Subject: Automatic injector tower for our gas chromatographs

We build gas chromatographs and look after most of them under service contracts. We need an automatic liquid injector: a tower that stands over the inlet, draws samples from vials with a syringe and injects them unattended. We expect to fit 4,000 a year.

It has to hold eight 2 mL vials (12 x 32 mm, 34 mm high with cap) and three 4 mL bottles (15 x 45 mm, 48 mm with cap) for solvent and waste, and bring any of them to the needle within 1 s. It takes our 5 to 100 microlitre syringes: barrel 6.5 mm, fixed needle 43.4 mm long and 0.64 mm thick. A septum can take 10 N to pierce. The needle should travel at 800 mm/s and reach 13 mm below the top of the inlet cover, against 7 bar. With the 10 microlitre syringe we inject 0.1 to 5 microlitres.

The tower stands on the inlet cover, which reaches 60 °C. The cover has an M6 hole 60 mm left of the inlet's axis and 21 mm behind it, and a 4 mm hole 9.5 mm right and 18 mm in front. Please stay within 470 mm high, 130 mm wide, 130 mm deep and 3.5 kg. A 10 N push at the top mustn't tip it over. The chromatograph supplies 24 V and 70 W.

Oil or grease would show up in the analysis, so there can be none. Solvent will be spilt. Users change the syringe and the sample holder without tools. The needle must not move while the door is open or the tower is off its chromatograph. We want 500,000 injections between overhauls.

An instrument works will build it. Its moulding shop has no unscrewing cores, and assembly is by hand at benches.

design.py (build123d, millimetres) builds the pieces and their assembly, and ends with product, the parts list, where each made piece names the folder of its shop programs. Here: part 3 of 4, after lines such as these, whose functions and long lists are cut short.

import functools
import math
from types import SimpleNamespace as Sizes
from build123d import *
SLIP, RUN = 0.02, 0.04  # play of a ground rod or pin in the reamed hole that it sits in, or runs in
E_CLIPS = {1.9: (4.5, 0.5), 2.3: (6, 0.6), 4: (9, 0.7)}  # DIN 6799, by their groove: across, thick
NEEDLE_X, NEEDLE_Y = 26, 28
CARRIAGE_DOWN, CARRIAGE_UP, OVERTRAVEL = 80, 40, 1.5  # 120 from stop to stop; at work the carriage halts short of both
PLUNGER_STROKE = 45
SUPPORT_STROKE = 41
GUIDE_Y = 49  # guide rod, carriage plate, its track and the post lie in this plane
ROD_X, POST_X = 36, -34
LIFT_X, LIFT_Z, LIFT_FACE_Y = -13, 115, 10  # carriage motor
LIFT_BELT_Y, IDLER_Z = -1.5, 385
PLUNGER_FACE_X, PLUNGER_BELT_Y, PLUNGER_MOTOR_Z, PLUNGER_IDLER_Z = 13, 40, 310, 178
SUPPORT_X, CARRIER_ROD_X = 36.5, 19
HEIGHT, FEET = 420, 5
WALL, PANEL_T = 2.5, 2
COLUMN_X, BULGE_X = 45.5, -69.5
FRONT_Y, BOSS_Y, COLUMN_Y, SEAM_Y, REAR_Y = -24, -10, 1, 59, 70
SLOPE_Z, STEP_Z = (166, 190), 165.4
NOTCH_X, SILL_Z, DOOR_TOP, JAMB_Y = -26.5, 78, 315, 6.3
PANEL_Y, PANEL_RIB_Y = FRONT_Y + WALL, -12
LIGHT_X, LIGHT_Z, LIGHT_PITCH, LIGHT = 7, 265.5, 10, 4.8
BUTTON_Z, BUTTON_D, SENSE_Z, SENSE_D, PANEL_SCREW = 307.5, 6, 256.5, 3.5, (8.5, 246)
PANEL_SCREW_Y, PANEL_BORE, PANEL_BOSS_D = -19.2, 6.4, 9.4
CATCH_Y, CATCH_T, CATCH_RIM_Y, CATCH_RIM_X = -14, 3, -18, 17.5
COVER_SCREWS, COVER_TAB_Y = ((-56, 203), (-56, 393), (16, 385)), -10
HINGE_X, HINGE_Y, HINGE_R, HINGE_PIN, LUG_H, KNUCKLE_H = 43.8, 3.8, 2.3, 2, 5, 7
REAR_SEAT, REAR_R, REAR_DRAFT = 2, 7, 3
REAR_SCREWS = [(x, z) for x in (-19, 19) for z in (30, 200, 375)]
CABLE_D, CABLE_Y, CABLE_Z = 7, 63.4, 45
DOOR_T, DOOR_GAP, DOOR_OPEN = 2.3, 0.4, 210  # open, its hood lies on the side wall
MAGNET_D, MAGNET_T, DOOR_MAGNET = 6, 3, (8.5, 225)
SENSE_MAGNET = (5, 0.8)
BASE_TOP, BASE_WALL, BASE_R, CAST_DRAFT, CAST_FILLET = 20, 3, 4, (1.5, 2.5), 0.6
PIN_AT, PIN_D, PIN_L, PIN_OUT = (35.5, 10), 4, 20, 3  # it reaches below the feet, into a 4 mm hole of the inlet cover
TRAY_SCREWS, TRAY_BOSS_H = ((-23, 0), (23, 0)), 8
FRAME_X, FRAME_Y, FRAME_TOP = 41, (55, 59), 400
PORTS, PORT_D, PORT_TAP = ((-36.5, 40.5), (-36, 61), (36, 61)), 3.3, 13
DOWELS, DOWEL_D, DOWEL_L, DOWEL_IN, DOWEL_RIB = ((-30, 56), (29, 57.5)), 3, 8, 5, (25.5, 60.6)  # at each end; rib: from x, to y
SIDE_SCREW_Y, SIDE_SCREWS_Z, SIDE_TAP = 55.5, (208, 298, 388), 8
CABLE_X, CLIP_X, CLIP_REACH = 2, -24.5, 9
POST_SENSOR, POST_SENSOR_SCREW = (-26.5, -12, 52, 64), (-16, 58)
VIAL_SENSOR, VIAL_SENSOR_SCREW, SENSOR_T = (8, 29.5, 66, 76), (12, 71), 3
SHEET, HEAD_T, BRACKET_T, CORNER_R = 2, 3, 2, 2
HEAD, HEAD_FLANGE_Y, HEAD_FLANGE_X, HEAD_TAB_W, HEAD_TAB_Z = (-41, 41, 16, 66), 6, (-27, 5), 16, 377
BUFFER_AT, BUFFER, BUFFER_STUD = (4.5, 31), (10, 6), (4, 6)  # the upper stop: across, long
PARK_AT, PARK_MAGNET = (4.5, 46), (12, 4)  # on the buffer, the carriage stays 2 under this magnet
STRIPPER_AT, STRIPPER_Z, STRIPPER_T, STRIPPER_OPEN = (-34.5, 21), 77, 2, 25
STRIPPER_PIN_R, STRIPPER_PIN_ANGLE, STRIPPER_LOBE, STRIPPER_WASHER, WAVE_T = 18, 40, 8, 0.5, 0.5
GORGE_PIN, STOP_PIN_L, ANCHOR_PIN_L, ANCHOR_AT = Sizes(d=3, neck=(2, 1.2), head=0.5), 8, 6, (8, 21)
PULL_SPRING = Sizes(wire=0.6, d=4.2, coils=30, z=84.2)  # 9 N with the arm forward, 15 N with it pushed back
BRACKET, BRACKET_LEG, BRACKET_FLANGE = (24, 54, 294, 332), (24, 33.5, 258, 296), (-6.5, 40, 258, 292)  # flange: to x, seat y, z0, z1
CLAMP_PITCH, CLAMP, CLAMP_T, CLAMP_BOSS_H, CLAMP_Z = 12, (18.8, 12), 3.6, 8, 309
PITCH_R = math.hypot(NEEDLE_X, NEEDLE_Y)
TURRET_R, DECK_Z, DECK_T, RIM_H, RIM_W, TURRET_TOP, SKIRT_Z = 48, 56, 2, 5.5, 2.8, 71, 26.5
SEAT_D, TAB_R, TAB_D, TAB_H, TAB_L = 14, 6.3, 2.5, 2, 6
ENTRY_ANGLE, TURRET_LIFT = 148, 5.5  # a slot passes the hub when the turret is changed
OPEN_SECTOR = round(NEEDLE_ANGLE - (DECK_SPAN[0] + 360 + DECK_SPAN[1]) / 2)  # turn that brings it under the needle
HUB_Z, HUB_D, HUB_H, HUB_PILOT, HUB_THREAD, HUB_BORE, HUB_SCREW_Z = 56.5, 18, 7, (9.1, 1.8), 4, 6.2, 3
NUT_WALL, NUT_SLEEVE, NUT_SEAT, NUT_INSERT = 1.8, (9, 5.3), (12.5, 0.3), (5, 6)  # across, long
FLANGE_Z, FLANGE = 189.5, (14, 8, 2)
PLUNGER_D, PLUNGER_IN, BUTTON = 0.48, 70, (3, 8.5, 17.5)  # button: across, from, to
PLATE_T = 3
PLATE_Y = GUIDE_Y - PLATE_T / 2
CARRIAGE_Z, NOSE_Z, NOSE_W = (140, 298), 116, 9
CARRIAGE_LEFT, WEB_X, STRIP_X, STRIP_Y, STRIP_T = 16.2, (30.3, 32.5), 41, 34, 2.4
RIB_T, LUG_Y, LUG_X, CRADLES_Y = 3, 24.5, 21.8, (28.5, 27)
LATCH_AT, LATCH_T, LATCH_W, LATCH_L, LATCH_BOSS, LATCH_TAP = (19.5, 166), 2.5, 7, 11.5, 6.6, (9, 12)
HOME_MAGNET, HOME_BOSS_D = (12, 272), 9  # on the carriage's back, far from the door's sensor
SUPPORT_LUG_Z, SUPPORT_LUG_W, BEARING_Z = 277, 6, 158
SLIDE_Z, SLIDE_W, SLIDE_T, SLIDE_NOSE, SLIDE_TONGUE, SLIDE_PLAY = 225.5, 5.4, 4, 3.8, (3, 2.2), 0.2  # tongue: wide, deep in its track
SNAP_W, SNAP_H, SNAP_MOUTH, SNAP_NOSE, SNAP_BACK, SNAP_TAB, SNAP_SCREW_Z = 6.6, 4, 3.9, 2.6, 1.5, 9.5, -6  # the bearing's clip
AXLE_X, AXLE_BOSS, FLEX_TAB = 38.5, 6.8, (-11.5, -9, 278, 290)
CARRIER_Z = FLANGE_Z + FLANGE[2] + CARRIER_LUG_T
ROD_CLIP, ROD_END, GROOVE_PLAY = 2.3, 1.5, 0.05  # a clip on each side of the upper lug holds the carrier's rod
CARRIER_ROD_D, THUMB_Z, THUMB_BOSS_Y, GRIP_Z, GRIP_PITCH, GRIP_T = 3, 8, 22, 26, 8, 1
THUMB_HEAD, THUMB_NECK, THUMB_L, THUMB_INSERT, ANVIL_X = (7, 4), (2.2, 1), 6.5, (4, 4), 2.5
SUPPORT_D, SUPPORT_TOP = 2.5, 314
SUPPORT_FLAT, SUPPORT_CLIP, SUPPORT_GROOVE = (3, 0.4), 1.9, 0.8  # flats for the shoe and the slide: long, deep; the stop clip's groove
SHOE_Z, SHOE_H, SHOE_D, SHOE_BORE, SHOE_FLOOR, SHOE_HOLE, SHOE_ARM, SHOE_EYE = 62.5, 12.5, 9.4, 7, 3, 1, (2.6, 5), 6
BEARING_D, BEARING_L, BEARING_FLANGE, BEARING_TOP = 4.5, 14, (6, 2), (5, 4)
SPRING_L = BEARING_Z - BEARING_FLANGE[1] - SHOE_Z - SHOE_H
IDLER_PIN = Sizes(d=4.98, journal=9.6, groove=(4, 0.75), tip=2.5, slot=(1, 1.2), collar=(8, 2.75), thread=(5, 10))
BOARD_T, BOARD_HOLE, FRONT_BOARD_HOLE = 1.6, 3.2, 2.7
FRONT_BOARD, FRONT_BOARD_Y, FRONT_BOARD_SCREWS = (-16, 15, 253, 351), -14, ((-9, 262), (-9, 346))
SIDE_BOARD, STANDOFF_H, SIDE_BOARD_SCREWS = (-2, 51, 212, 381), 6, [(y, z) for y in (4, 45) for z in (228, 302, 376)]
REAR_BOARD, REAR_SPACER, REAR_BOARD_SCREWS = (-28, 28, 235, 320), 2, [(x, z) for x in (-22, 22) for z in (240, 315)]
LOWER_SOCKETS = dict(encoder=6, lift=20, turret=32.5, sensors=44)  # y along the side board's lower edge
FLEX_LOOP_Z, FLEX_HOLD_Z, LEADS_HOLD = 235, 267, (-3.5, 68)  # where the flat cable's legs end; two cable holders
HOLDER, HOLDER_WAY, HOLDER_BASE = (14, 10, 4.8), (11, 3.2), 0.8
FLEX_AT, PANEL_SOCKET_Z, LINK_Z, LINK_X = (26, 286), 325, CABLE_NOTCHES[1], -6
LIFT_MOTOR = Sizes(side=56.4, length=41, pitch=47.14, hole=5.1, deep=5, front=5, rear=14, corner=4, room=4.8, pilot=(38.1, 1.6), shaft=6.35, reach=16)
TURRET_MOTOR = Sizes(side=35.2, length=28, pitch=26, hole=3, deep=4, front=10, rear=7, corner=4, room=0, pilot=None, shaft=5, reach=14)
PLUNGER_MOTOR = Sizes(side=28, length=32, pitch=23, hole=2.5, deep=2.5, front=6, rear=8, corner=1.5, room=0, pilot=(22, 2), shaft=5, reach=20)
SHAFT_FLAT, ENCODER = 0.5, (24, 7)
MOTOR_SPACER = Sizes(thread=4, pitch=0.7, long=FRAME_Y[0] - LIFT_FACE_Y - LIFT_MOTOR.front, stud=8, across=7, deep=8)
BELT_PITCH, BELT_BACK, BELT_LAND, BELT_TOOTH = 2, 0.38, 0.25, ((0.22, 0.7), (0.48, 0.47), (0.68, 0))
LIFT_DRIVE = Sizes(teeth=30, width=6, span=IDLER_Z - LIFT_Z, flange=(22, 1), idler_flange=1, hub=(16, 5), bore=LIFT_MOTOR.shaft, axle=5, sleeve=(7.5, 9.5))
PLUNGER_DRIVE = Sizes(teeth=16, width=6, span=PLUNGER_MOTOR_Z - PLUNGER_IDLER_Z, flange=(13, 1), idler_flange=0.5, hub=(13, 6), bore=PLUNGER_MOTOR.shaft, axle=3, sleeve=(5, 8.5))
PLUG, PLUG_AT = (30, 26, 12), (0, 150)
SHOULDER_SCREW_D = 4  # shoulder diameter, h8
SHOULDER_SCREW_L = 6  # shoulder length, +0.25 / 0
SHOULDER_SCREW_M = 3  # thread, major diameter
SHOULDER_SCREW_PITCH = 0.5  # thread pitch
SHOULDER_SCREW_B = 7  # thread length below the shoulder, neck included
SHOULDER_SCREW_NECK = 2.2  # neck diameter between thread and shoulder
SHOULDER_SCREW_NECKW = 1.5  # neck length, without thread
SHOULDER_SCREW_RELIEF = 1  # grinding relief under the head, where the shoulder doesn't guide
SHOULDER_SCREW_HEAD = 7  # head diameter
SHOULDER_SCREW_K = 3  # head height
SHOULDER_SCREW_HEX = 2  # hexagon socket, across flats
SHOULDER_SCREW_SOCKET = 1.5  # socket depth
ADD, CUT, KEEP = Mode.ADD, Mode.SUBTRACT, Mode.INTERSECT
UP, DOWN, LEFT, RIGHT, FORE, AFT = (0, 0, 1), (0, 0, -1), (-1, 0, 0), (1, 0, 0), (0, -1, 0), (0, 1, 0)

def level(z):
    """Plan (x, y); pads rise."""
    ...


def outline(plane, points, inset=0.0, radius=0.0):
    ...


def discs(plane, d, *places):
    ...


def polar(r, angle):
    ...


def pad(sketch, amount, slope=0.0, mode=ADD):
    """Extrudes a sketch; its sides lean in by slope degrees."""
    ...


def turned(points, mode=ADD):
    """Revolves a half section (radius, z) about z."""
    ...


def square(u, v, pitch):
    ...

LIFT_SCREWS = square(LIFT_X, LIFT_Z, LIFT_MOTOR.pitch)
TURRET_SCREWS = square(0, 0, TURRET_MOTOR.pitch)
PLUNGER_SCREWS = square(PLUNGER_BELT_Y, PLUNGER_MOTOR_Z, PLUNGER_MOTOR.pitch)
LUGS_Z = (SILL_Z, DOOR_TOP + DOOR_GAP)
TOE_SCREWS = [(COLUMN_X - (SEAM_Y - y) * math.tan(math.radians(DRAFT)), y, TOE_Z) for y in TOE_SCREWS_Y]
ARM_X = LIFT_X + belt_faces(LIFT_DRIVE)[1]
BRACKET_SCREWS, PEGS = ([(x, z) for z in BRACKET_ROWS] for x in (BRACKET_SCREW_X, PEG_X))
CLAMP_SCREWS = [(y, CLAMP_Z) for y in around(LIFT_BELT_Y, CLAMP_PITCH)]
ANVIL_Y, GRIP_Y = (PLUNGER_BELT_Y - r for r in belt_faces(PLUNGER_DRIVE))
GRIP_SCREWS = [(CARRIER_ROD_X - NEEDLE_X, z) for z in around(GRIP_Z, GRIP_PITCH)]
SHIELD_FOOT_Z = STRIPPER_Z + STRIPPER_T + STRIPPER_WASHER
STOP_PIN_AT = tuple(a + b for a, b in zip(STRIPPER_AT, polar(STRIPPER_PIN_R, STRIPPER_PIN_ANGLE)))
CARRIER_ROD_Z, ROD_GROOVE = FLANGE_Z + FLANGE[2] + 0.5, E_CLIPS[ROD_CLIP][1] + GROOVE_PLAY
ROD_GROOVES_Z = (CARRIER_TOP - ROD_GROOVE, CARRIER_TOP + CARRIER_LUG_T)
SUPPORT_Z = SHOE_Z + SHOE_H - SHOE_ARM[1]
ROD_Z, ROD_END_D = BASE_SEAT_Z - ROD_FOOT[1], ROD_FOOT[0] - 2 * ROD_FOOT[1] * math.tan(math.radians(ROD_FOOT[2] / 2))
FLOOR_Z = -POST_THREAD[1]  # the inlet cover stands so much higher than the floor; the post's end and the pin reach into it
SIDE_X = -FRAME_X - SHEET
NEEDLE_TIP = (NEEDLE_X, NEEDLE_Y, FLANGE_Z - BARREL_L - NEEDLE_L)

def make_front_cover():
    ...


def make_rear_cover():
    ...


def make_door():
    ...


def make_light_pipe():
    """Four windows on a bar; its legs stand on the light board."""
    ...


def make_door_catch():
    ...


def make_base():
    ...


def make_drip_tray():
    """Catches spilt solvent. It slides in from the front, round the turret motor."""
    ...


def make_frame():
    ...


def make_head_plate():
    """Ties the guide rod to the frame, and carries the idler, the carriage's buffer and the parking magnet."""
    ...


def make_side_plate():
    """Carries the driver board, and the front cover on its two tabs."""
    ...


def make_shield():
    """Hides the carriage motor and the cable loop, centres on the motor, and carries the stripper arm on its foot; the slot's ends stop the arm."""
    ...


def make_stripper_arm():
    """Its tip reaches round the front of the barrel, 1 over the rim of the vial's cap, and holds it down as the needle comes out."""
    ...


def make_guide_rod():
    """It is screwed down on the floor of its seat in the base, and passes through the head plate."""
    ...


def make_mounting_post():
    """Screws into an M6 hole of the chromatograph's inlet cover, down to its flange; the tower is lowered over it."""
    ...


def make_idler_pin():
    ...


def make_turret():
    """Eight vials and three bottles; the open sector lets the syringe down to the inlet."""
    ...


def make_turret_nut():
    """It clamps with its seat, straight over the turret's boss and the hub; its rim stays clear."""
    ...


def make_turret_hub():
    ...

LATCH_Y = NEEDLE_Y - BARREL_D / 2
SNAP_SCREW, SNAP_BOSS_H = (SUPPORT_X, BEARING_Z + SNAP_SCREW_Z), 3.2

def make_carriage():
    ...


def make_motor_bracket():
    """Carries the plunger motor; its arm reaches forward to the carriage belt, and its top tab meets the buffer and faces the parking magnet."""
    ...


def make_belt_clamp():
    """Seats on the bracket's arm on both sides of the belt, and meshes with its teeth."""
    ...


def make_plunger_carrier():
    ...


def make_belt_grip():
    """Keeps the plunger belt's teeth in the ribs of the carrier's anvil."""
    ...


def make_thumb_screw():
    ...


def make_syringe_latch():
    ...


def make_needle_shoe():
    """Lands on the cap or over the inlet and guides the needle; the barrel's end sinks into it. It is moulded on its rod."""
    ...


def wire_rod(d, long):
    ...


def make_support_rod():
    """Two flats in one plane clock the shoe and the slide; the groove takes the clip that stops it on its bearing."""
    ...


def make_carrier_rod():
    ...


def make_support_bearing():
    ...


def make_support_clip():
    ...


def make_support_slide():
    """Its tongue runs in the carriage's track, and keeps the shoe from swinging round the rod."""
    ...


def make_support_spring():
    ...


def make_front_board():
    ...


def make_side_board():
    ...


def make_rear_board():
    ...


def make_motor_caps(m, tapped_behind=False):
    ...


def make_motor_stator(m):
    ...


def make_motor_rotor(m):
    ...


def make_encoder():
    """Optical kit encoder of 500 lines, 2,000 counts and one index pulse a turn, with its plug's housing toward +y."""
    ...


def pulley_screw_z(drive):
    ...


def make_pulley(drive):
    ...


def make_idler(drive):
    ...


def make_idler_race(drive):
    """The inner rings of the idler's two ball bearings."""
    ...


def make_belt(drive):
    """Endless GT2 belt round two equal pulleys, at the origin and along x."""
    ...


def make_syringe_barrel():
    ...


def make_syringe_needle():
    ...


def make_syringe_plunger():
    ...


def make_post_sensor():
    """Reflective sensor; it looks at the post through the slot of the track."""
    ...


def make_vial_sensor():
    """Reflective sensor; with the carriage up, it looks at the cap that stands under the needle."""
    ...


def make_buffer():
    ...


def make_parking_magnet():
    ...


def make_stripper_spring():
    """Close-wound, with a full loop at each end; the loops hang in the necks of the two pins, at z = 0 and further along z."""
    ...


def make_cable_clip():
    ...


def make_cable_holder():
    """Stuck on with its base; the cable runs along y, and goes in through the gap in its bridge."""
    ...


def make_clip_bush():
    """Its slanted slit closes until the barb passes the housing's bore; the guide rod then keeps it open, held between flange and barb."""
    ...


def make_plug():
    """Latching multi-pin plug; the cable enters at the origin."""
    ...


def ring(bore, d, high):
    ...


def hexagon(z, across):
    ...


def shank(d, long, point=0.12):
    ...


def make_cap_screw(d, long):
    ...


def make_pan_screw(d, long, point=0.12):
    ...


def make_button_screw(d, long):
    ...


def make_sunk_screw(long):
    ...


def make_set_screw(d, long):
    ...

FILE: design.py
def make_shoulder_screw_screw():
    down = (Align.CENTER, Align.CENTER, Align.MAX)
    with BuildPart() as screw:
        with Locations((0, 0, SHOULDER_SCREW_L + SHOULDER_SCREW_K)):
            Cylinder(SHOULDER_SCREW_HEAD / 2, SHOULDER_SCREW_K, align=down)
        chamfer(screw.edges().group_by(Axis.Z)[-1], 0.04 * SHOULDER_SCREW_HEAD)
        with BuildSketch(Plane.XY.offset(SHOULDER_SCREW_L + SHOULDER_SCREW_K)):
            RegularPolygon(SHOULDER_SCREW_HEX / 2, 6, major_radius=False)
        extrude(amount=-SHOULDER_SCREW_SOCKET, mode=Mode.SUBTRACT)
        with Locations((0, 0, SHOULDER_SCREW_L)):
            Cylinder(0.47 * SHOULDER_SCREW_D, SHOULDER_SCREW_RELIEF, align=down)
        with Locations((0, 0, SHOULDER_SCREW_L - SHOULDER_SCREW_RELIEF)):
            Cylinder(SHOULDER_SCREW_D / 2, SHOULDER_SCREW_L - SHOULDER_SCREW_RELIEF, align=down)  # the ground shoulder
        chamfer(screw.edges().group_by(Axis.Z)[0], 0.03 * SHOULDER_SCREW_D)
        Cylinder(SHOULDER_SCREW_NECK / 2, SHOULDER_SCREW_NECKW, align=down)
        with Locations((0, 0, -SHOULDER_SCREW_NECKW)):
            Cylinder(SHOULDER_SCREW_M / 2, SHOULDER_SCREW_B - SHOULDER_SCREW_NECKW, align=down)  # the thread, at its major diameter
        chamfer(screw.edges().group_by(Axis.Z)[0], 0.6 * SHOULDER_SCREW_PITCH)
    return screw.part


def make_lock_nut(d):
    across, body, high = {3: (5.5, 2.4, 4), 5: (8, 4.7, 6.2)}[d]
    with BuildPart() as nut:
        pad(hexagon(0, across), body)
        turned([(0, body), (0.47 * across, body), (0.4 * across, high), (0, high)])
        pad(discs(level(0), d), high, mode=CUT)
    return nut.part


def make_clinch_stud():
    with BuildPart() as stud:
        turned([(0, 0), (1.5, 0), (1.5, 9.64), (1.15, 10), (0, 10)])
    return stud.part


def make_insert(d, size):
    with BuildPart() as insert:
        pad(discs(level(0), size[0]), -size[1])
        pad(discs(level(0), d), -size[1], mode=CUT)
    return insert.part


def make_e_clip(groove):
    d, thick = E_CLIPS[groove]
    with BuildPart() as clip:
        add(ring(groove, d, thick))
        pad(outline(level(0), [(0, -0.4 * groove), (d / 2 + 0.5, -0.6 * groove), (d / 2 + 0.5, 0.6 * groove), (0, 0.4 * groove)]), thick, mode=CUT)
    return clip.part


def make_gorge_pin(long):
    """Grooved pin with a neck for a spring's loop."""
    p = GORGE_PIN
    with BuildPart() as pin:
        add(wire_rod(p.d, long))
        add(ring(p.neck[0], 2 * p.d, p.neck[1]).moved(Pos(0, 0, long - p.head - p.neck[1])), mode=CUT)
    return pin.part


def make_motor_spacer():
    s = MOTOR_SPACER
    with BuildPart() as spacer:
        pad(hexagon(0, s.across).rotate(Axis.Z, 30), s.long)
        pad(discs(level(s.long), s.thread), -s.deep, mode=CUT)
        turned([(0, 0), (s.thread / 2 - 0.65 * s.pitch, 0), (s.thread / 2 - 0.65 * s.pitch, -1.5 * s.pitch), (s.thread / 2, -1.5 * s.pitch), *shank(s.thread, s.stud)[1:]])
    return spacer.part


def at(point, way=UP, x=None):
    return Plane(origin=point, z_dir=way, x_dir=x).location


if __name__ == "__main__":
    tower = Pos(0, 0, -FLOOR_Z)  # on the inlet cover
    raised = lambda point: [*point[:2], point[2] - FLOOR_Z]
    cap_m3x6, cap_m3x8, cap_m3x12, cap_m4x12, cap_m4x14, cap_m4x25 = (make_cap_screw(*s) for s in ((3, 6), (3, 8), (3, 12), (4, 12), (4, 14), (4, 25)))
    button_m25x4, sunk_m3x8, dowel, rod_clip = make_button_screw(2.5, 4), make_sunk_screw(8), wire_rod(DOWEL_D, DOWEL_L), make_e_clip(ROD_CLIP)
    pan_m3x6, pan_m3x8, pan_m4x5 = (make_pan_screw(*s) for s in ((3, 6), (3, 8), (4, 5)))
    tapping_95, tapping_22 = (make_pan_screw(*s, point=0.8) for s in ((2.9, 9.5), (2.2, 6.5)))
    set_m3x4, set_m3x6, encoder, magnet = make_set_screw(3, 4), make_set_screw(3, 6), make_encoder(), ring(0, MAGNET_D, MAGNET_T)
    bush, holder, hinge_pin = make_clip_bush(), make_cable_holder(), wire_rod(HINGE_PIN, LUG_H + KNUCKLE_H)
    spacer, standoff, board_spacer = make_motor_spacer(), ring(3, 4.2, STANDOFF_H), ring(3.2, 6, REAR_SPACER)

    turret_motor = tower * at((0, 0, BASE_TOP + TURRET_MOTOR.length), UP, LEFT)
    lift_motor = tower * at((LIFT_X, LIFT_FACE_Y, LIFT_Z), FORE, UP)
    lift_pulley, lift_idler = (tower * at((LIFT_X, LIFT_BELT_Y, z), FORE, UP) for z in (LIFT_Z, IDLER_Z))
    plunger_motor = tower * at((PLUNGER_FACE_X, PLUNGER_BELT_Y, PLUNGER_MOTOR_Z), RIGHT, UP)
    plunger_pulley, plunger_idler = (tower * at((NEEDLE_X, PLUNGER_BELT_Y, z), RIGHT, UP) for z in (PLUNGER_MOTOR_Z, PLUNGER_IDLER_Z))
    pulley_screws = lambda drive: (at((drive.bore / 2 - SHAFT_FLAT + 4, 0, pulley_screw_z(drive)), RIGHT), at((0, drive.bore / 2 + 4, pulley_screw_z(drive)), AFT))
    lean = math.tan(math.radians(0.5))
    flex_tab_x, flex_tab_z = FLEX_TAB[0] + lean * (PLATE_Y - FLEX_AT[0]), sum(FLEX_TAB[2:]) / 2
    idler_pin = tower * at((LIFT_X, HEAD_FLANGE_Y, IDLER_Z), FORE, RIGHT)
    needle_line, support_line = (lambda z: tower * Pos(NEEDLE_X, NEEDLE_Y, z)), (lambda z: tower * Pos(SUPPORT_X, NEEDLE_Y, z))
    latch = lambda y: tower * at((LATCH_AT[0], y, LATCH_AT[1]), FORE, RIGHT)
    spring_ends = [(*p, PULL_SPRING.z) for p in (STOP_PIN_AT, ANCHOR_AT)]
    side_board_x, rear_board_y = -FRAME_X - STANDOFF_H, FRAME_Y[1] + REAR_SPACER

    assembly = Compound(children=[
        tower * make_base(),  # Base-1
        tower * Pos(*PIN_AT, -PIN_OUT) * wire_rod(PIN_D, PIN_L),  # Alignment pin-1
        tower * Pos(POST_X, GUIDE_Y, 0) * make_mounting_post(),  # Mounting post-1
        tower * make_frame(),  # Frame-1
        *[tower * Pos(*p, z) * dowel for z in (BASE_TOP + DOWEL_IN - DOWEL_L, FRAME_TOP - DOWEL_IN) for p in DOWELS],  # Frame dowel
        *[tower * at((*p, FEET), DOWN) * cap_m4x25 for p in PORTS],  # Frame screw
        tower * Pos(ROD_X, GUIDE_Y, ROD_Z) * make_guide_rod(),  # Guide rod-1
        tower * make_head_plate(),  # Head plate-1
        tower * at((*BUFFER_AT, FRAME_TOP), DOWN) * make_buffer(),  # Buffer-1
        tower * at((*PARK_AT, FRAME_TOP), DOWN) * make_parking_magnet(),  # Parking magnet-1
        tower * at((*PARK_AT, FRAME_TOP - PARK_MAGNET[1]), DOWN) * sunk_m3x8,  # Magnet screw-1
        *[tower * Pos(*p, FRAME_TOP + HEAD_T) * cap_m4x12 for p in PORTS],  # Head screw
        tower * at((ROD_X, GUIDE_Y, FEET), DOWN) * cap_m3x12,  # Rod screw-1
        tower * make_post_sensor(),  # Post sensor-1
        tower * make_vial_sensor(),  # Vial sensor-1
        *[tower * at((x, FRAME_Y[0] - SENSOR_T, z), FORE) * pan_m3x8 for x, z in (POST_SENSOR_SCREW, VIAL_SENSOR_SCREW)],  # Sensor screw
        tower * make_drip_tray(),  # Drip tray-1
        *[tower * at((*p, BASE_TOP - BASE_WALL), DOWN) * tapping_95 for p in TRAY_SCREWS],  # Tray screw
        turret_motor * make_motor_caps(TURRET_MOTOR, True),  # Turret motor caps-1
        turret_motor * make_motor_stator(TURRET_MOTOR),  # Turret motor stator-1
        turret_motor * make_motor_rotor(TURRET_MOTOR),  # Turret motor rotor-1
        tower * Pos(0, 0, BASE_TOP + TURRET_MOTOR.length) * encoder,  # Turret encoder-1
        *[tower * at((*p, BASE_TOP - BASE_WALL), DOWN) * cap_m3x6 for p in TURRET_SCREWS],  # Turret motor screw
        tower * Pos(0, 0, HUB_Z) * make_turret_hub(),  # Turret hub-1
        tower * Pos(TAB_R, 0, HUB_Z + HUB_H + TAB_H - TAB_L) * wire_rod(TAB_D, TAB_L),  # Hub tab-1
        tower * at((SHAFT_FLAT - TURRET_MOTOR.shaft / 2 - 6, 0, HUB_Z + HUB_SCREW_Z), LEFT) * set_m3x6,  # Hub screw-1
        tower * make_turret(),  # Turret-1
        tower * Pos(0, 0, TURRET_TOP) * make_turret_nut(),  # Turret nut-1
        tower * at((0, 0, TURRET_TOP - NUT_SLEEVE[1]), DOWN) * make_insert(HUB_THREAD, NUT_INSERT),  # Nut insert-1
        lift_motor * make_motor_caps(LIFT_MOTOR),  # Carriage motor caps-1
        lift_motor * make_motor_stator(LIFT_MOTOR),  # Carriage motor stator-1
        lift_motor * make_motor_rotor(LIFT_MOTOR),  # Carriage motor rotor-1
        *[tower * at((x, FRAME_Y[0], z), FORE, RIGHT) * spacer for x, z in LIFT_SCREWS],  # Motor spacer
        tower * make_shield(),  # Shield-1
        *[tower * at((x, LIFT_FACE_Y - SHEET, z), FORE) * cap_m4x14 for x, z in LIFT_SCREWS],  # Carriage motor screw
        tower * Pos(*STRIPPER_AT, STRIPPER_Z) * make_stripper_arm(),  # Stripper arm-1
        tower * Pos(*STOP_PIN_AT, STRIPPER_Z) * make_gorge_pin(STOP_PIN_L),  # Stripper pin-1
        tower * Pos(*ANCHOR_AT, SHIELD_FOOT_Z) * make_gorge_pin(ANCHOR_PIN_L),  # Anchor pin-1
        tower * at(spring_ends[0], Vector(spring_ends[1]) - Vector(spring_ends[0]), UP) * make_stripper_spring(),  # Stripper spring-1
        tower * Pos(*STRIPPER_AT, STRIPPER_Z) * make_clinch_stud(),  # Stripper stud-1
        tower * Pos(*STRIPPER_AT, STRIPPER_Z + STRIPPER_T) * ring(3.2, 7, STRIPPER_WASHER),  # Stripper washer-1
        tower * Pos(*STRIPPER_AT, SHIELD_FOOT_Z + SHEET) * ring(3.2, 7, WAVE_T),  # Stripper wave washer-1
        tower * Pos(*STRIPPER_AT, SHIELD_FOOT_Z + SHEET + WAVE_T) * make_lock_nut(3),  # Stripper nut-1
        lift_pulley * make_pulley(LIFT_DRIVE),  # Carriage pulley-1
        *[lift_pulley * place * set_m3x4 for place in pulley_screws(LIFT_DRIVE)],  # Carriage pulley screw
        lift_pulley * make_belt(LIFT_DRIVE),  # Carriage belt-1
        idler_pin * make_idler_pin(),  # Idler pin-1
        tower * at((LIFT_X, HEAD_FLANGE_Y + HEAD_T, IDLER_Z), AFT) * make_lock_nut(5),  # Idler nut-1
        lift_idler * make_idler(LIFT_DRIVE),  # Carriage idler-1
        lift_idler * make_idler_race(LIFT_DRIVE),  # Carriage idler race-1
        idler_pin * Pos(0, 0, IDLER_PIN.collar[1] + IDLER_PIN.journal) * make_e_clip(IDLER_PIN.groove[0]),  # Idler clip-1
        tower * make_carriage(),  # Carriage-1
        *[tower * at((ROD_X, GUIDE_Y, z), way, FORE) * bush for z, way in zip(CARRIAGE_Z, (UP, DOWN))],  # Carriage bush
        tower * make_motor_bracket(),  # Motor bracket-1
        *[tower * at((x, BRACKET_FLANGE[1] - BRACKET_T, z), FORE) * tapping_95 for x, z in BRACKET_SCREWS],  # Bracket screw
        tower * at((ARM_X, LIFT_BELT_Y, CLAMP_Z), LEFT, AFT) * make_belt_clamp(),  # Belt clamp-1
        *[tower * at((ARM_X + BRACKET_T, y, z), RIGHT) * tapping_95 for y, z in CLAMP_SCREWS],  # Clamp screw
        tower * at((HOME_MAGNET[0], PLATE_Y + PLATE_T, HOME_MAGNET[1]), AFT) * magnet,  # Magnet-1
        plunger_motor * make_motor_caps(PLUNGER_MOTOR),  # Plunger motor caps-1
        plunger_motor * make_motor_stator(PLUNGER_MOTOR),  # Plunger motor stator-1
        plunger_motor * make_motor_rotor(PLUNGER_MOTOR),  # Plunger motor rotor-1
        plunger_motor * Pos(0, 0, -PLUNGER_MOTOR.length - ENCODER[1]) * encoder,  # Plunger encoder-1
        *[tower * at((PLUNGER_FACE_X + BRACKET_T, y, z), RIGHT) * button_m25x4 for y, z in PLUNGER_SCREWS],  # Plunger motor screw
        plunger_pulley * make_pulley(PLUNGER_DRIVE),  # Plunger pulley-1
        *[plunger_pulley * place * set_m3x4 for place in pulley_screws(PLUNGER_DRIVE)],  # Plunger pulley screw
        plunger_idler * make_belt(PLUNGER_DRIVE),  # Plunger belt-1
        plunger_idler * make_idler(PLUNGER_DRIVE),  # Plunger idler-1
        plunger_idler * make_idler_race(PLUNGER_DRIVE),  # Plunger idler race-1
        tower * at((AXLE_X, PLUNGER_BELT_Y, PLUNGER_IDLER_Z), RIGHT) * make_button_screw(3, 20),  # Idler screw-1
        tower * Pos(CARRIER_ROD_X, NEEDLE_Y, CARRIER_ROD_Z) * make_carrier_rod(),  # Carrier rod-1
        *[tower * at((CARRIER_ROD_X, NEEDLE_Y, z + GROOVE_PLAY / 2), UP, AFT) * rod_clip for z in ROD_GROOVES_Z],  # Rod clip
        needle_line(CARRIER_Z) * make_plunger_carrier(),  # Plunger carrier-1
        tower * at((NEEDLE_X, GRIP_Y, CARRIER_Z), FORE, RIGHT) * make_belt_grip(),  # Belt grip-1
        *[tower * at((NEEDLE_X + x, GRIP_Y - GRIP_T, CARRIER_Z + z), FORE) * tapping_22 for x, z in GRIP_SCREWS],  # Grip screw
        tower * at((NEEDLE_X, THUMB_BOSS_Y + 0.1, CARRIER_Z + THUMB_Z), FORE) * make_insert(3, THUMB_INSERT),  # Thumb insert-1
        tower * at((NEEDLE_X, NEEDLE_Y - BUTTON[0] / 2 - THUMB_L, CARRIER_Z + THUMB_Z), FORE) * make_thumb_screw(),  # Thumb screw-1
        needle_line(FLANGE_Z) * make_syringe_barrel(),  # Syringe barrel-1
        tower * Pos(NEEDLE_TIP) * make_syringe_needle(),  # Syringe needle-1
        needle_line(FLANGE_Z) * make_syringe_plunger(),  # Syringe plunger-1
        latch(LATCH_Y) * make_syringe_latch(),  # Syringe latch-1
        latch(LATCH_Y - SHOULDER_SCREW_L + WAVE_T) * ring(4.2, 7, WAVE_T),  # Latch wave washer-1
        latch(LATCH_Y) * make_shoulder_screw_screw(),  # Latch screw-1
        needle_line(SHOE_Z) * make_needle_shoe(),  # Needle shoe-1
        support_line(SUPPORT_Z) * make_support_rod(),  # Support rod-1
        support_line(SHOE_Z + SHOE_H) * make_support_spring(),  # Support spring-1
        support_line(BEARING_Z) * make_support_bearing(),  # Support bearing-1
        support_line(BEARING_Z + BEARING_L) * Rot(0, 0, 90) * make_e_clip(SUPPORT_CLIP),  # Stop clip-1
        support_line(SLIDE_Z) * make_support_slide(),  # Support slide-1
        tower * at((SUPPORT_X, NEEDLE_Y - (SUPPORT_D - RUN) / 2 + SUPPORT_FLAT[1] - 3, SLIDE_Z + SLIDE_T / 2), FORE) * make_set_screw(2, 3),  # Slide screw-1
        support_line(BEARING_Z) * make_support_clip(),  # Support clip-1
        tower * at((SUPPORT_X, STRIP_Y - SNAP_BACK, SNAP_SCREW[1]), FORE) * tapping_22,  # Clip screw-1
        tower * at((flex_tab_x, FLEX_AT[0], flex_tab_z), (-1, -lean, 0), (-lean, 1, 0)) * holder,  # Cable holder-1
        tower * at((-FRAME_X, FLEX_AT[0], FLEX_HOLD_Z), RIGHT, AFT) * holder,  # Cable holder-2
        tower * at((LEADS_HOLD[0], FRAME_Y[0], LEADS_HOLD[1]), FORE, RIGHT) * holder,  # Cable holder-3
        tower * make_side_plate(),  # Side plate-1
        *[tower * at((SIDE_X, SIDE_SCREW_Y, z), LEFT) * cap_m3x8 for z in SIDE_SCREWS_Z],  # Side plate screw
        *[tower * at((-FRAME_X, y, z), LEFT) * standoff for y, z in SIDE_BOARD_SCREWS],  # Standoff
        tower * at((side_board_x, 0, 0), LEFT, FORE) * make_side_board(),  # Side board-1
        *[tower * at((side_board_x - BOARD_T, y, z), LEFT) * pan_m3x6 for y, z in SIDE_BOARD_SCREWS],  # Side board screw
        *[tower * at((x, FRAME_Y[1], z), AFT) * board_spacer for x, z in REAR_BOARD_SCREWS],  # Board spacer
        tower * at((0, rear_board_y, 0), AFT, LEFT) * make_rear_board(),  # Rear board-1
        *[tower * at((x, rear_board_y + BOARD_T, z), AFT) * pan_m3x8 for x, z in REAR_BOARD_SCREWS],  # Rear board screw
        tower * at((CLIP_X, FRAME_Y[1], CABLE_Z), LEFT, UP) * make_cable_clip(),  # Cable clip-1
        tower * at((CLIP_X, FRAME_Y[1] + 1.2, CABLE_Z + CLIP_REACH), AFT) * pan_m4x5,  # Earth screw-1
        Pos(*PLUG_AT, PLUG[2] / 2) * Rot(0, 0, 180) * make_plug(),  # Plug-1
        tower * make_front_cover(),  # Front cover-1
        *[tower * at((x, COVER_TAB_Y + t, z), AFT) * tapping_95 for (x, z), t in zip(COVER_SCREWS, (SHEET, SHEET, HEAD_T))],  # Cover screw
        *[tower * at(place, RIGHT) * sunk_m3x8 for place in TOE_SCREWS],  # Toe screw
        tower * at((LIGHT_X, PANEL_Y + PANEL_T, LIGHT_Z + 1.5 * LIGHT_PITCH), FORE, RIGHT) * make_light_pipe(),  # Light pipe-1
        tower * at((0, FRONT_BOARD_Y, 0), FORE, RIGHT) * make_front_board(),  # Front board-1
        *[tower * at((x, FRONT_BOARD_Y, z), AFT) * tapping_22 for x, z in FRONT_BOARD_SCREWS],  # Front board screw
        tower * at((0, CATCH_Y, 0), FORE, RIGHT) * make_door_catch(),  # Door catch-1
        tower * at((PANEL_SCREW[0], PANEL_SCREW_Y, PANEL_SCREW[1]), FORE) * pan_m3x6,  # Catch screw-1
        tower * make_door(),  # Door-1
        tower * at((DOOR_MAGNET[0], CATCH_Y - CATCH_T, DOOR_MAGNET[1]), FORE) * magnet,  # Magnet-2
        tower * at((LIGHT_X, FRONT_Y + DOOR_T, SENSE_Z), FORE) * ring(0, *SENSE_MAGNET),  # Sensor magnet-1
        *[tower * Pos(HINGE_X, HINGE_Y, z) * hinge_pin for z in (LUGS_Z[0], LUGS_Z[1] - KNUCKLE_H)],  # Hinge pin
        tower * make_rear_cover(),  # Rear cover-1
        *[tower * at((x, FRAME_Y[1] + REAR_SEAT, z), AFT) * pan_m3x6 for x, z in REAR_SCREWS],  # Rear cover screw
    ])

    def made(name, material, finish, **more):
        return {name: {"folder": name.lower().replace(" ", "_"), "material": material, "finish": finish, **more}}

    def unit(name, material, finish, grams, **more):
        return {"bought": name, "material": material, "finish": finish, "grams": grams, **more}

    def thread(male, d, start, end):
        return {"male": male, "d": d, "pitch": {2.5: 0.45, 3: 0.5, 4: 0.7}[d], "from": start, "to": end}

    def stepper(name, bought, m, grams, taps=None):
        holes = {"threads": [thread(False, m.hole, [x, y, taps], [x, y, taps + m.deep]) for x, y in square(0, 0, m.pitch)]} if taps else {}
        return {f"{name} motor caps": unit(bought, "die-cast aluminium", "aluminium", grams[0], **holes), f"{name} motor stator": unit(bought, "laminated steel", "black paint", grams[1]), f"{name} motor rotor": unit(bought, "steel", "ground steel", grams[2])}

    def belt_drive(name, drive, colour, grams):
        z, idler = pulley_screw_z(drive), f"toothed idler pulley GT2, {drive.teeth} teeth, on two dry ball bearings with solid lubricant, bore {drive.axle}"
        return {f"{name} pulley": unit(f"timing pulley GT2, {drive.teeth} teeth, {drive.width} mm belt, bore {drive.bore}, hub {drive.hub[0]} x {drive.hub[1]}", "aluminium 6061", "aluminium", grams[0],
                                       threads=[thread(False, 3, [drive.bore / 2, 0, z], [drive.hub[0] / 2, 0, z]), thread(False, 3, [0, drive.bore / 2, z], [0, drive.hub[0] / 2, z])]),
                f"{name} belt": unit(f"timing belt round-tooth 2 mm, {drive.width} wide, endless, {2 * drive.span + BELT_PITCH * drive.teeth} long, corded polyurethane", "TPU", colour, grams[1], flexible=True),
                f"{name} idler": unit(idler, "aluminium 6061", "aluminium", grams[2]), f"{name} idler race": unit(idler, "bearing steel", "ground steel", grams[3])}

    def copies(name, count):
        return [f"{name}-{k + 1}" for k in range(count)]

    def put(names, way=None, travel=20, **more):
        return {"put": [n if n[0] == "@" or n[-1].isdigit() else n + "-1" for n in ([names] if isinstance(names, str) else names)], **({"from": way, "travel": travel} if way else {}), **more}

    def tipped(names, pivot, angle, rise):
        """Goes in aslant along its own axis, and is then swung upright."""
        along, out = polar(rise, angle)
        return put(names, turn={"at": raised(pivot), "axis": RIGHT, "angle": angle}, path=[[0, -out, along], [0, -40, 0]])

    def motor_copies(name):
        return [f"{name} motor {part}-1" for part in ("caps", "stator", "rotor")]

    def spin(name, on, point, axis):
        return {"name": name, "type": "hinge", "on": on, "moves": name, "at": raised(point), "axis": axis}

    IVORY, TEAL, TAN = "#cbcabf plastic", "#5b8794 plastic", "#a89c78 plastic"
    TURRET_UNIT = "stepper motor with optical encoder of 2000 counts and index pulse (A, B, Z), 35 x 28, rear cap tapped M3 on a 26 square, D shaft 5 x 14, 0.12 N m, 24 V 0.8 A, dry ball bearings with solid lubricant"
    PLUNGER_UNIT = "NEMA stepper motor 11, 28 x 32, D shaft 5, 0.06 N m, 24 V 0.67 A, with optical encoder of 2000 counts, dry ball bearings with solid lubricant"
    LIFT_UNIT = "NEMA stepper motor 23, 56 x 41, D shaft 6.35 ordered 16 long, 0.55 N m, 24 V 2 A, dry ball bearings with solid lubricant"
    SYRINGE = "autosampler syringe 10 microlitres, fixed needle 23s x 43.4"
    socket_x, riser_y, window_x = side_board_x - BOARD_T - 2.5, FRAME_Y[0] - 2.4, SIDE_X + 1
    fixed = lambda *points: [["frame", raised(p), list(way)] for p, way in points]

    def to_side_board(name, y):
        """Under the side plate, at y, and up into a socket."""
        return ((window_x, y, SLOPE_Z[1] - 4), (-0.7, 0, 0.7)), ((socket_x, LOWER_SOCKETS[name], SIDE_BOARD[2]), UP)

    def behind_motor(x):
        return [((x, riser_y, LIFT_Z + way * (LIFT_MOTOR.side / 2 + 2)), UP) for way in (-1, 1)]

    def along_base(x):
        """Under the turret's skirt, and up the frame."""
        return ((x, 42, BASE_TOP + 3), AFT), ((x, riser_y, BASE_TOP + 14), UP)

    def lead(d, *points):
        return {"d": d, "finish": "black rubber", "through": fixed(*points)}

    def flat_cable(layer, end, way, *past):
        """One layer of the loop that rolls between a holder on the side plate and one on the carriage."""
        (y, z), off = FLEX_AT, HOLDER_BASE + 1.1 + layer
        x0, x1 = off - FRAME_X, flex_tab_x - off
        moving = [["carriage", raised(point), UP] for point in ([x1, y, FLEX_LOOP_Z], [x1, y, FLEX_TAB[3]], *past)]
        return {"d": 0.8, "finish": "#8a6a30 plastic", "through": [*fixed(((-FRAME_X, y, z + layer), RIGHT), ((x0 + 2, y, z - 5), DOWN), ((x0, y, FLEX_HOLD_Z + 6), DOWN), ((x0, y, FLEX_LOOP_Z), DOWN)), *moving, ["carriage", raised(end), way]]}

    coil = [((*(c + v for c, v in zip(PLUG_AT, polar(56 - 1.5 * k, 180 - 90 * k))), FLOOR_Z + 4 + 7 * (k > 3)), (*polar(1, 90 - 90 * k), 0)) for k in range(9)]
    leaving = polar(1, ENTRY_ANGLE + 180)

    product = {
        "name": "Gas chromatograph autosampler injector tower",
        "yearly": 4000,
        "pieces": {
            **made("Front cover", "PP", IVORY), **made("Rear cover", "PP", IVORY),  # both with 20% talc
            **made("Door", "PP", "clear"), **made("Light pipe", "PC", "dark grey plastic"),  # both are smoked and let light through
            **made("Door catch", "steel DC01", "zinc steel"), **made("Base", "aluminium A380", "black paint"), **made("Drip tray", "PP", TEAL),
            **made("Frame", "aluminium 6063-T6", "black anodised aluminium"), **made("Head plate", "steel DC01", "zinc steel"), **made("Side plate", "steel DC01", "zinc steel"),
            **made("Shield", "steel DC01", "#4a4c48 paint"), **made("Stripper arm", "stainless steel 304", "stainless steel"), **made("Guide rod", "stainless steel 303", "ground steel"),
            **made("Mounting post", "stainless steel 420", "stainless steel"),
            **made("Idler pin", "stainless steel 303", "stainless steel"), **made("Turret", "PP", TEAL), **made("Turret nut", "PA6", "black plastic"),
            **made("Turret hub", "stainless steel 303", "stainless steel"), **made("Carriage", "PPS-GF40", TAN), **made("Motor bracket", "steel DC01", "zinc steel"),
            **made("Belt clamp", "PPS-GF40", TAN), **made("Plunger carrier", "acetal (POM)", "white plastic"), **made("Belt grip", "stainless steel 304", "stainless steel"),
            **made("Thumb screw", "stainless steel 303", "stainless steel", threads=[thread(True, 3, [0, 0, -THUMB_NECK[1]], [0, 0, -THUMB_L])]),
            **made("Syringe latch", "acetal (POM)", "black plastic"), **made("Needle shoe", "PPS-GF40", "#c4c09c plastic"),
            **made("Support rod", "stainless steel 304", "stainless steel"), **made("Carrier rod", "stainless steel 304", "stainless steel"), **made("Support bearing", "brass C360", "brass"),
            **made("Support spring", "stainless spring steel 301", "stainless steel"),
            **made("Support slide", "aluminium 5052-H32", "aluminium"), **made("Support clip", "acetal (POM)", TAN),
            **made("Front board", "FR4", "green"), **made("Side board", "FR4", "green"), **made("Rear board", "FR4", "green"),
            **stepper("Carriage", LIFT_UNIT, LIFT_MOTOR, (106, 250, 94)),
            **stepper("Turret", TURRET_UNIT, TURRET_MOTOR, (42, 62, 26), -TURRET_MOTOR.length), "Turret encoder": unit(TURRET_UNIT, "plastic", "black plastic", 8),
            **stepper("Plunger", PLUNGER_UNIT, PLUNGER_MOTOR, (28, 58, 24), -PLUNGER_MOTOR.deep), "Plunger encoder": unit(PLUNGER_UNIT, "plastic", "black plastic", 8),
            **belt_drive("Carriage", LIFT_DRIVE, "black rubber", (8, 4.5, 6, 2)), **belt_drive("Plunger", PLUNGER_DRIVE, "#7a4434 rubber", (3.3, 2.3, 1.5, 0.8)),
            "Syringe barrel": unit(SYRINGE, "glass", "clear", 6.5), "Syringe needle": unit(SYRINGE, "stainless steel", "stainless steel", 0.1), "Syringe plunger": unit(SYRINGE, "stainless steel", "stainless steel", 0.6),
            "Carriage bush": unit("double-flange clip bush 6 x 7.2 x 4, slit, dry-running plastic", "filled pa6 with solid lubricant", "dark grey plastic", 0.1),
            "Cable holder": unit("self-adhesive cable holder 14 x 10, nylon", "nylon", "white plastic", 0.3),
            "Post sensor": unit("reflective optical sensor 5 V 20 mA with lead", "plastic", "black plastic", 1.5),
            "Vial sensor": unit("reflective optical sensor 5 V 20 mA, flat, range 25 mm, with lead", "plastic", "black plastic", 1.5),
            "Buffer": unit("stop buffer 10 x 6, polyurethane 90 Shore A, on a stud M4 x 6", "TPU", "black rubber", 1.5, threads=[thread(True, BUFFER_STUD[0], [0, 0, 0], [0, 0, -BUFFER_STUD[1]])]),
            "Parking magnet": unit("disc magnet 12 x 4, neodymium N42, countersunk for M3", "neodymium", "nickel", 2.9),
            "Stripper pin": unit("grooved pin with gorge DIN 1469, 3 x 8", "stainless steel", "stainless steel", 0.4),
            "Anchor pin": unit("grooved pin with gorge DIN 1469, 3 x 6", "stainless steel", "stainless steel", 0.3),
            "Stripper spring": unit("extension spring 0.6 x 4.2, 30 coils, two loops, free length 24.5, 0.8 N/mm, initial tension 2 N", "stainless spring steel", "stainless steel", 0.8, flexible=True),
            "Plug": unit("latching cable plug, 6 poles and screen, 24 V 3 A", "plastic", "#b4b8b8 plastic", 14),
            "Cable clip": unit("cord grip, P-clip 7 mm, 10 wide, M4, bare steel", "steel", "zinc steel", 2),
            "Hinge pin": unit("grooved pin ISO 8741, 2 x 12, knurled over half its length", "stainless steel", "stainless steel", 0.3),
            "Motor spacer": unit("male-female hexagon standoff M4 x 40 + 8, 7 across flats, brass", "brass", "brass", 14.43,
                                 threads=[thread(True, 4, [0, 0, -1.5 * MOTOR_SPACER.pitch], [0, 0, -MOTOR_SPACER.stud]), thread(False, 4, [0, 0, MOTOR_SPACER.long], [0, 0, MOTOR_SPACER.long - MOTOR_SPACER.deep])]),
            "Board spacer": unit("round spacer M3 x 2, bore 3.2, outside 6, nylon", "nylon", "white plastic", 0.05),
            "Stripper washer": unit("ptfe washer M3, 3.2 x 7 x 0.5", "PTFE", "white plastic", 0.03),
            "Stripper wave washer": unit("wave washer 3.2 x 7, free height 1.1", "spring steel", "stainless steel", 0.07, flexible=True),
            "Latch wave washer": unit("wave washer 4.2 x 7, free height 1.1", "spring steel", "stainless steel", 0.06, flexible=True),
            "Latch screw": unit("shoulder screw 4 x 6, M3, 12.9", "alloy steel 12.9", "blackened steel", 1.7, threads=[thread(True, 3, [0, 0, -SHOULDER_SCREW_NECKW], [0, 0, -SHOULDER_SCREW_B])]),
            **{name: {"bought": size} for name, size in {
                "Alignment pin": "ISO2338 4x20", "Hub tab": "ISO2338 2.5x6", "Frame dowel": "ISO2338 3x8", "Idler screw": "ISO7380 M3x20",
                "Rod clip": "DIN6799 2.3", "Stop clip": "DIN6799 1.9", "Slide screw": "ISO4026 M2x3", "Toe screw": "ISO10642 M3x8",
                "Stripper stud": "STUD M3x10", "Stripper nut": "ISO10511 M3", "Thumb insert": "INSERT M3x4", "Clip screw": "TAPPING 2.2x6.5", "Magnet screw": "ISO10642 M3x8",
                "Frame screw": "ISO4762 M4x25", "Head screw": "ISO4762 M4x12", "Rod screw": "ISO4762 M3x12", "Sensor screw": "ISO7045 M3x8", "Tray screw": "TAPPING 2.9x9.5",
                "Turret motor screw": "ISO4762 M3x6", "Hub screw": "ISO4026 M3x6", "Nut insert": "INSERT M4x6", "Carriage motor screw": "ISO4762 M4x14",
                "Carriage pulley screw": "ISO4026 M3x4", "Plunger pulley screw": "ISO4026 M3x4",
                "Idler nut": "ISO7040 M5", "Idler clip": "DIN6799 4", "Bracket screw": "TAPPING 2.9x9.5", "Clamp screw": "TAPPING 2.9x9.5", "Magnet": "MAGNET 6x3", "Sensor magnet": "MAGNET 5x0.8",
                "Plunger motor screw": "ISO7380 M2.5x4", "Grip screw": "TAPPING 2.2x6.5", "Side plate screw": "ISO4762 M3x8", "Standoff": "STANDOFF M3x6", "Side board screw": "ISO7045 M3x6",
                "Rear board screw": "ISO7045 M3x8", "Earth screw": "ISO7045 M4x5", "Cover screw": "TAPPING 2.9x9.5", "Front board screw": "TAPPING 2.2x6.5", "Catch screw": "ISO7045 M3x6",
                "Rear cover screw": "ISO7045 M3x6"}.items()},
        },
        "bodies": {
            "frame": ["Base-1"],
            "turret": ["Turret motor rotor-1", "Turret hub-1", "Hub tab-1", "Hub screw-1", "Turret-1", "Turret nut-1", "Nut insert-1"],
            "carriage": ["Carriage-1", *copies("Carriage bush", 2), "Motor bracket-1", *copies("Bracket screw", 2), "Belt clamp-1", *copies("Clamp screw", 2), "Magnet-1", *motor_copies("Plunger")[:2], "Plunger encoder-1",
                         *copies("Plunger motor screw", 4), "Plunger belt-1", "Plunger idler race-1", "Idler screw-1", "Carrier rod-1", *copies("Rod clip", 2), "Syringe barrel-1", "Syringe needle-1", "Latch wave washer-1", "Latch screw-1",
                         "Support bearing-1", "Support clip-1", "Clip screw-1", "Cable holder-1"],
            "carriage rotor": ["Carriage motor rotor-1", "Carriage pulley-1", *copies("Carriage pulley screw", 2)],
            "carriage idler": ["Carriage idler-1"],
            "plunger": ["Plunger carrier-1", "Belt grip-1", *copies("Grip screw", 2), "Thumb insert-1", "Thumb screw-1", "Syringe plunger-1"],
            "plunger rotor": ["Plunger motor rotor-1", "Plunger pulley-1", *copies("Plunger pulley screw", 2)],
            "plunger idler": ["Plunger idler-1"],
            "needle support": ["Needle shoe-1", "Support rod-1", "Stop clip-1", "Support slide-1", "Slide screw-1", "Support spring-1"],
            "latch": ["Syringe latch-1"],
            "stripper": ["Stripper arm-1", "Stripper pin-1", "Stripper stud-1", "Stripper nut-1"],
            "door": ["Door-1", "Magnet-2", "Sensor magnet-1"],
        },
        # Set screws, motor screws, the idler screw and the latch screw are fitted with thread locker.
        "joins": [
            ["Alignment pin-1", "Base-1", "press"], *[[c, "Frame-1", "press"] for c in copies("Frame dowel", 4)], ["Hub tab-1", "Turret hub-1", "press"],
            ["Stripper pin-1", "Stripper arm-1", "press"], ["Anchor pin-1", "Shield-1", "press"], *[[c, "Front cover-1", "press"] for c in copies("Hinge pin", 2)],  # each on its grooves
            ["Needle shoe-1", "Support rod-1", "overmould"],
            ["Nut insert-1", "Turret nut-1", "press"], ["Thumb insert-1", "Plunger carrier-1", "press"],  # knurled, and melted in
            ["Stripper stud-1", "Stripper arm-1", "press"], *[[c, "Side plate-1", "press"] for c in copies("Standoff", 6)],  # self-clinching
            *[[c, "Carriage-1", "snap"] for c in copies("Carriage bush", 2)], ["Support bearing-1", "Support clip-1", "snap"],
            ["Magnet-1", "Carriage-1", "glue"], ["Magnet-2", "Door-1", "press"], ["Sensor magnet-1", "Door-1", "press"],  # glue doesn't hold on the door's polypropylene
            *[[c, piece, "glue"] for c, piece in zip(copies("Cable holder", 3), ("Carriage-1", "Side plate-1", "Frame-1"))],
        ],
        "joints": [
            spin("turret", "frame", [0, 0, HUB_Z], UP),
            {"name": "carriage", "type": "slide", "on": "frame", "moves": "carriage", "at": raised([ROD_X, GUIDE_Y, sum(CARRIAGE_Z) / 2]), "axis": UP, "range": [-CARRIAGE_DOWN, CARRIAGE_UP], "after": {"turret": OPEN_SECTOR}},
            {"name": "plunger", "type": "slide", "on": "carriage", "moves": "plunger", "at": raised([CARRIER_ROD_X, NEEDLE_Y, CARRIER_Z]), "axis": UP, "range": [0, PLUNGER_STROKE]},
            {"name": "needle support", "type": "slide", "on": "carriage", "moves": "needle support", "at": raised([SUPPORT_X, NEEDLE_Y, BEARING_Z]), "axis": UP, "range": [0, SUPPORT_STROKE]},
            spin("carriage rotor", "frame", [LIFT_X, LIFT_FACE_Y, LIFT_Z], FORE), spin("carriage idler", "frame", [LIFT_X, LIFT_BELT_Y, IDLER_Z], FORE),
            spin("plunger rotor", "carriage", [PLUNGER_FACE_X, PLUNGER_BELT_Y, PLUNGER_MOTOR_Z], LEFT), spin("plunger idler", "carriage", [NEEDLE_X, PLUNGER_BELT_Y, PLUNGER_IDLER_Z], LEFT),
            {**spin("latch", "carriage", [LATCH_AT[0], LATCH_Y, LATCH_AT[1]], FORE), "range": [0, 180], "holds_by": ["Latch wave washer-1", "Syringe latch-1"]},
            {**spin("stripper", "frame", [*STRIPPER_AT, SHIELD_FOOT_Z], UP), "range": [0, STRIPPER_OPEN], "after": {"carriage": CARRIAGE_UP}},
            {**spin("door", "frame", [HINGE_X, HINGE_Y, SILL_Z], UP), "range": [0, DOOR_OPEN]},
        ],
        "stops": [
            {"joint": "carriage", "at": -CARRIAGE_DOWN, "between": ["Carriage-1", "Base-1"]}, {"joint": "carriage", "at": CARRIAGE_UP, "between": ["Motor bracket-1", "Buffer-1"]},
            *[{"joint": "plunger", "at": end, "between": ["Plunger carrier-1", "Carriage-1"]} for end in (0, PLUNGER_STROKE)],
            {"joint": "needle support", "at": 0, "between": ["Stop clip-1", "Support bearing-1"]}, {"joint": "needle support", "at": SUPPORT_STROKE, "between": ["Needle shoe-1", "Carriage-1"]},
            *[{"joint": "latch", "at": end, "between": ["Syringe latch-1", "Carriage-1"]} for end in (0, 180)],
            *[{"joint": "stripper", "at": end, "between": ["Stripper pin-1", "Shield-1"]} for end in (0, STRIPPER_OPEN)],
            {"joint": "door", "at": 0, "between": ["Magnet-2", "Door catch-1"]}, {"joint": "door", "at": DOOR_OPEN, "between": ["Door-1", "Front cover-1"]},
        ],
        "couples": [
            {"follows": "carriage rotor", "drive": "carriage", "ratio": 360 / (LIFT_DRIVE.teeth * BELT_PITCH), "between": ["Carriage pulley-1", "Belt clamp-1"], "belt": "Carriage belt-1"},
            {"follows": "carriage idler", "drive": "carriage rotor", "between": ["Carriage idler-1", "Carriage pulley-1"], "belt": "Carriage belt-1"},
            {"follows": "plunger rotor", "drive": "plunger", "ratio": 360 / (PLUNGER_DRIVE.teeth * BELT_PITCH), "between": ["Plunger pulley-1", "Plunger carrier-1"], "belt": "Plunger belt-1"},
            {"follows": "plunger idler", "drive": "plunger rotor", "between": ["Plunger idler-1", "Plunger pulley-1"], "belt": "Plunger belt-1"},
        ],
        "followers": [{"joint": "needle support", "between": ["Needle shoe-1", "Base-1", "Turret-1"], "toward": -1}],
        "springs": [{"copy": "Support spring-1", "from": ["needle support", raised([SUPPORT_X, NEEDLE_Y, SHOE_Z + SHOE_H])], "to": ["carriage", raised([SUPPORT_X, NEEDLE_Y, SHOE_Z + SHOE_H + SPRING_L])]},
                    {"copy": "Stripper spring-1", "from": ["stripper", raised(spring_ends[0])], "to": ["frame", raised(spring_ends[1])]}],
        "drives": [
            {"joint": "turret", "by": ["Turret motor stator-1", "Turret motor rotor-1"], "rated": 0.06, "peak": 0.12, "speed": 360},
            {"joint": "carriage", "by": ["Carriage motor stator-1", "Carriage motor rotor-1"], "rated": 25, "peak": 55, "speed": 900},
            {"joint": "plunger", "by": ["Plunger motor stator-1", "Plunger motor rotor-1"], "rated": 6, "peak": 11, "speed": 600},
        ],
        "tools": [{"on": "Syringe needle-1", "at": raised(NEEDLE_TIP), "payload_kg": 0.01}, {"on": "Turret-1", "at": raised([0, -PITCH_R, DECK_Z]), "payload_kg": 0.06}],
        # Supply: 24 V 3 A from the chromatograph by the main cable to the rear board (fuse 3.15 A, surge diode, RS-485 transceiver, the carriage's home sensor).
        # 24 V, the serial line and the home signal go by the link cable to the side board: controller, 5 V 0.5 A converter, and a microstepping chopper for each motor:
        #   carriage motor 2 A, turret motor 0.8 A, turret encoder 5 V (A, B, index), and the post and vial sensors 5 V on one plug, each by its own lead;
        #   plunger motor 0.67 A and plunger encoder 5 V by the two layers of flat cable that roll beside the carriage;
        #   front board 5 V (four lights, align button, door sensor) by the panel cable. No plug fits another's socket.
        # The link and panel cables join the first pin of one plug to the last of the other. The main cable's screen is earthed under its clip.
        # Homing: the carriage rises to its sensor, the plunger runs down to its stop, and the turret turns to its encoder's index.
        # Shaft flat, hub and tab fix the turret to that index; the angle from it to the needle is stored when the tower is aligned.
        # There is no brake and no stop button: an open door, a missing post, a missing vial or a stall, which the drivers report, stops all three motors.
        # At rest a motor gets half its current. Between injections the drivers are off, and the parking magnet holds the carriage (2.9 N) against its buffer with about 8 N.
        # The align button is pressed with a pen, through the open door.
        "cables": [
            {"d": CABLE_D, "finish": "#aaa8a2 rubber", "through": fixed(((CABLE_X, CABLE_Y, REAR_BOARD[2]), DOWN), ((CABLE_X, CABLE_Y, CABLE_Z + 22), DOWN), ((CABLE_X - 22, CABLE_Y, CABLE_Z), LEFT), ((-COLUMN_X - 1, CABLE_Y, CABLE_Z), LEFT),
                                                                      ((-66, 84, 32), (0.1, 0.8, -0.6)), *coil, ((PLUG_AT[0] - 21, PLUG_AT[1] + 23, FLOOR_Z + 7), RIGHT), ((*PLUG_AT, FLOOR_Z + PLUG[2] / 2), FORE))},
            lead(3, ((LINK_X, CABLE_Y, REAR_BOARD[3]), UP), ((LINK_X - 10, CABLE_Y, LINK_Z), LEFT), ((-FRAME_X, CABLE_Y, LINK_Z), LEFT), ((socket_x, SIDE_BOARD[1], LINK_Z), FORE)),
            lead(3, ((FRONT_BOARD[0], -18, PANEL_SOCKET_Z), LEFT), ((-28, -17, PANEL_SOCKET_Z - 12), DOWN), ((-28, -17, 262), DOWN),  # a loop, so that the cover comes off before it is unplugged
                 ((socket_x, -14, 262), UP), ((socket_x, -14, PANEL_SOCKET_Z - 12), UP), ((socket_x, SIDE_BOARD[0], PANEL_SOCKET_Z), AFT)),
            lead(3.5, ((-22, 30, LIFT_Z + LIFT_MOTOR.side / 2), UP), *to_side_board("lift", 20)),
            lead(3, ((-7, TURRET_MOTOR.side / 2, BASE_TOP + 3), AFT), *along_base(-7), *behind_motor(-7), ((-16, 36, 168), (-0.7, -0.6, 0.4)), *to_side_board("turret", 27)),
            lead(2, ((0, ENCODER[0] / 2 + 1.5, BASE_TOP + TURRET_MOTOR.length + 4), AFT), ((0, 21, BASE_TOP + 23), DOWN), ((0, 21, BASE_TOP + 14), DOWN), *along_base(0), *behind_motor(0), ((-12, 32, 176), (-0.7, -0.6, 0.4)), *to_side_board("encoder", 12)),
            lead(2, ((-20, riser_y, POST_SENSOR[3]), UP), *behind_motor(-20), ((-23, 38, 163), (-0.4, -0.7, 0.6)), *to_side_board("sensors", 32)),
            lead(2, ((VIAL_SENSOR[0] + 1, riser_y + 0.9, VIAL_SENSOR[3]), UP), *behind_motor(4), ((-8, 42, 176), (-0.8, -0.4, 0.4)), *to_side_board("sensors", 35)),
            flat_cable(0, [FLEX_TAB[0] - 1.5, FLEX_AT[0] + 2, PLUNGER_MOTOR_Z - PLUNGER_MOTOR.side / 2], UP),
            flat_cable(1, [-22.5, PLUNGER_BELT_Y - ENCODER[0] / 2 - 1.5, PLUNGER_MOTOR_Z], AFT, [-20, FLEX_AT[0] - 4, PLUNGER_MOTOR_Z - 10]),
        ],
        "order": [
            put("Base"), put("Alignment pin", DOWN), put("Guide rod", UP), put("Rod screw", DOWN),
            {"group": "column", "steps": [put("Frame"), put(copies("Frame dowel", 4)[:2], DOWN), put(copies("Frame dowel", 4)[2:], UP)]}, put("@column", UP), put(copies("Frame screw", 3), DOWN, 30),
            put([*motor_copies("Turret"), "Turret encoder"], UP), put(copies("Turret motor screw", 4), DOWN),
            {"group": "hub", "steps": [put("Turret hub"), put("Hub tab", UP)]}, put("@hub", UP), put("Hub screw", LEFT),
            put(["Post sensor", "Vial sensor"], FORE), put(copies("Sensor screw", 2), FORE), put("Cable holder-3", FORE),
            {"group": "carriage motor", "steps": [put(motor_copies("Carriage")), put("Carriage pulley", FORE), put("Carriage pulley screw-1", UP), put("Carriage pulley screw-2", LEFT)]},
            {"group": "shield", "steps": [put("Shield"), {"group": "stripper", "steps": [put("Stripper arm"), put("Stripper stud", DOWN), put("Stripper pin", UP), put("Stripper washer", UP)]},
                                          put("@stripper", DOWN), put("Stripper wave washer", UP), put("Stripper nut", UP), put("Anchor pin", UP), put("Stripper spring", UP)]},
            put(copies("Motor spacer", 4), FORE), put("@carriage motor", FORE, 60), put("@shield", path=[[0, -SHEET, 0], [0, 0, -1], [0, -60, 0]]), put(copies("Carriage motor screw", 4), FORE),
            {"group": "carriage", "steps": [
                put("Carriage"), put("Carriage bush-1", DOWN), put("Carriage bush-2", UP), put("Support clip", FORE), put("Clip screw", FORE), put("Cable holder-1", LEFT), put("Magnet-1", AFT),
                {"group": "belt and idler", "steps": [put(["Plunger idler", "Plunger idler race"]), put("Plunger belt", in_place="wound")]}, put("@belt and idler", FORE, 40), put("Idler screw", RIGHT, 25),
                {"group": "support", "steps": [put("Support rod"), put("Needle shoe", DOWN), *(put(f"Support {piece}", UP, 250) for piece in ("spring", "bearing", "slide")), put("Stop clip", FORE), put("Slide screw", FORE)]},
                tipped("@support", (SUPPORT_X, NEEDLE_Y, SUPPORT_LUG_Z), -3, SUPPORT_LUG_Z - SUPPORT_TOP - RIB_T),
                tipped(["Syringe barrel", "Syringe needle", "Syringe plunger"], NEEDLE_TIP, 4, SHOE_H),
                {"group": "carrier", "steps": [put("Plunger carrier"), put("Thumb insert", FORE)]}, put("@carrier", path=[[0, 0, 20], [0, -40, 0]]),
                put("Belt grip", FORE), put(copies("Grip screw", 2), FORE), put("Carrier rod", UP, 95), put(copies("Rod clip", 2), FORE), put("Thumb screw", FORE),
                put("Syringe latch", FORE), put("Latch wave washer", FORE), put("Latch screw", FORE),
                {"group": "plunger drive", "steps": [put("Motor bracket"), put([*motor_copies("Plunger"), "Plunger encoder"], LEFT), put(copies("Plunger motor screw", 4), RIGHT), put("Plunger pulley", RIGHT),
                                                     put("Plunger pulley screw-1", UP), put("Plunger pulley screw-2", FORE)]},
                put("@plunger drive", FORE, 50), put(copies("Bracket screw", 2), FORE)]},
            put("@carriage", UP, 350), {"group": "head", "steps": [put("Head plate"), put(["Buffer", "Parking magnet"], DOWN), put("Magnet screw", DOWN)]}, put("@head", UP, 50), put(copies("Head screw", 3), UP),
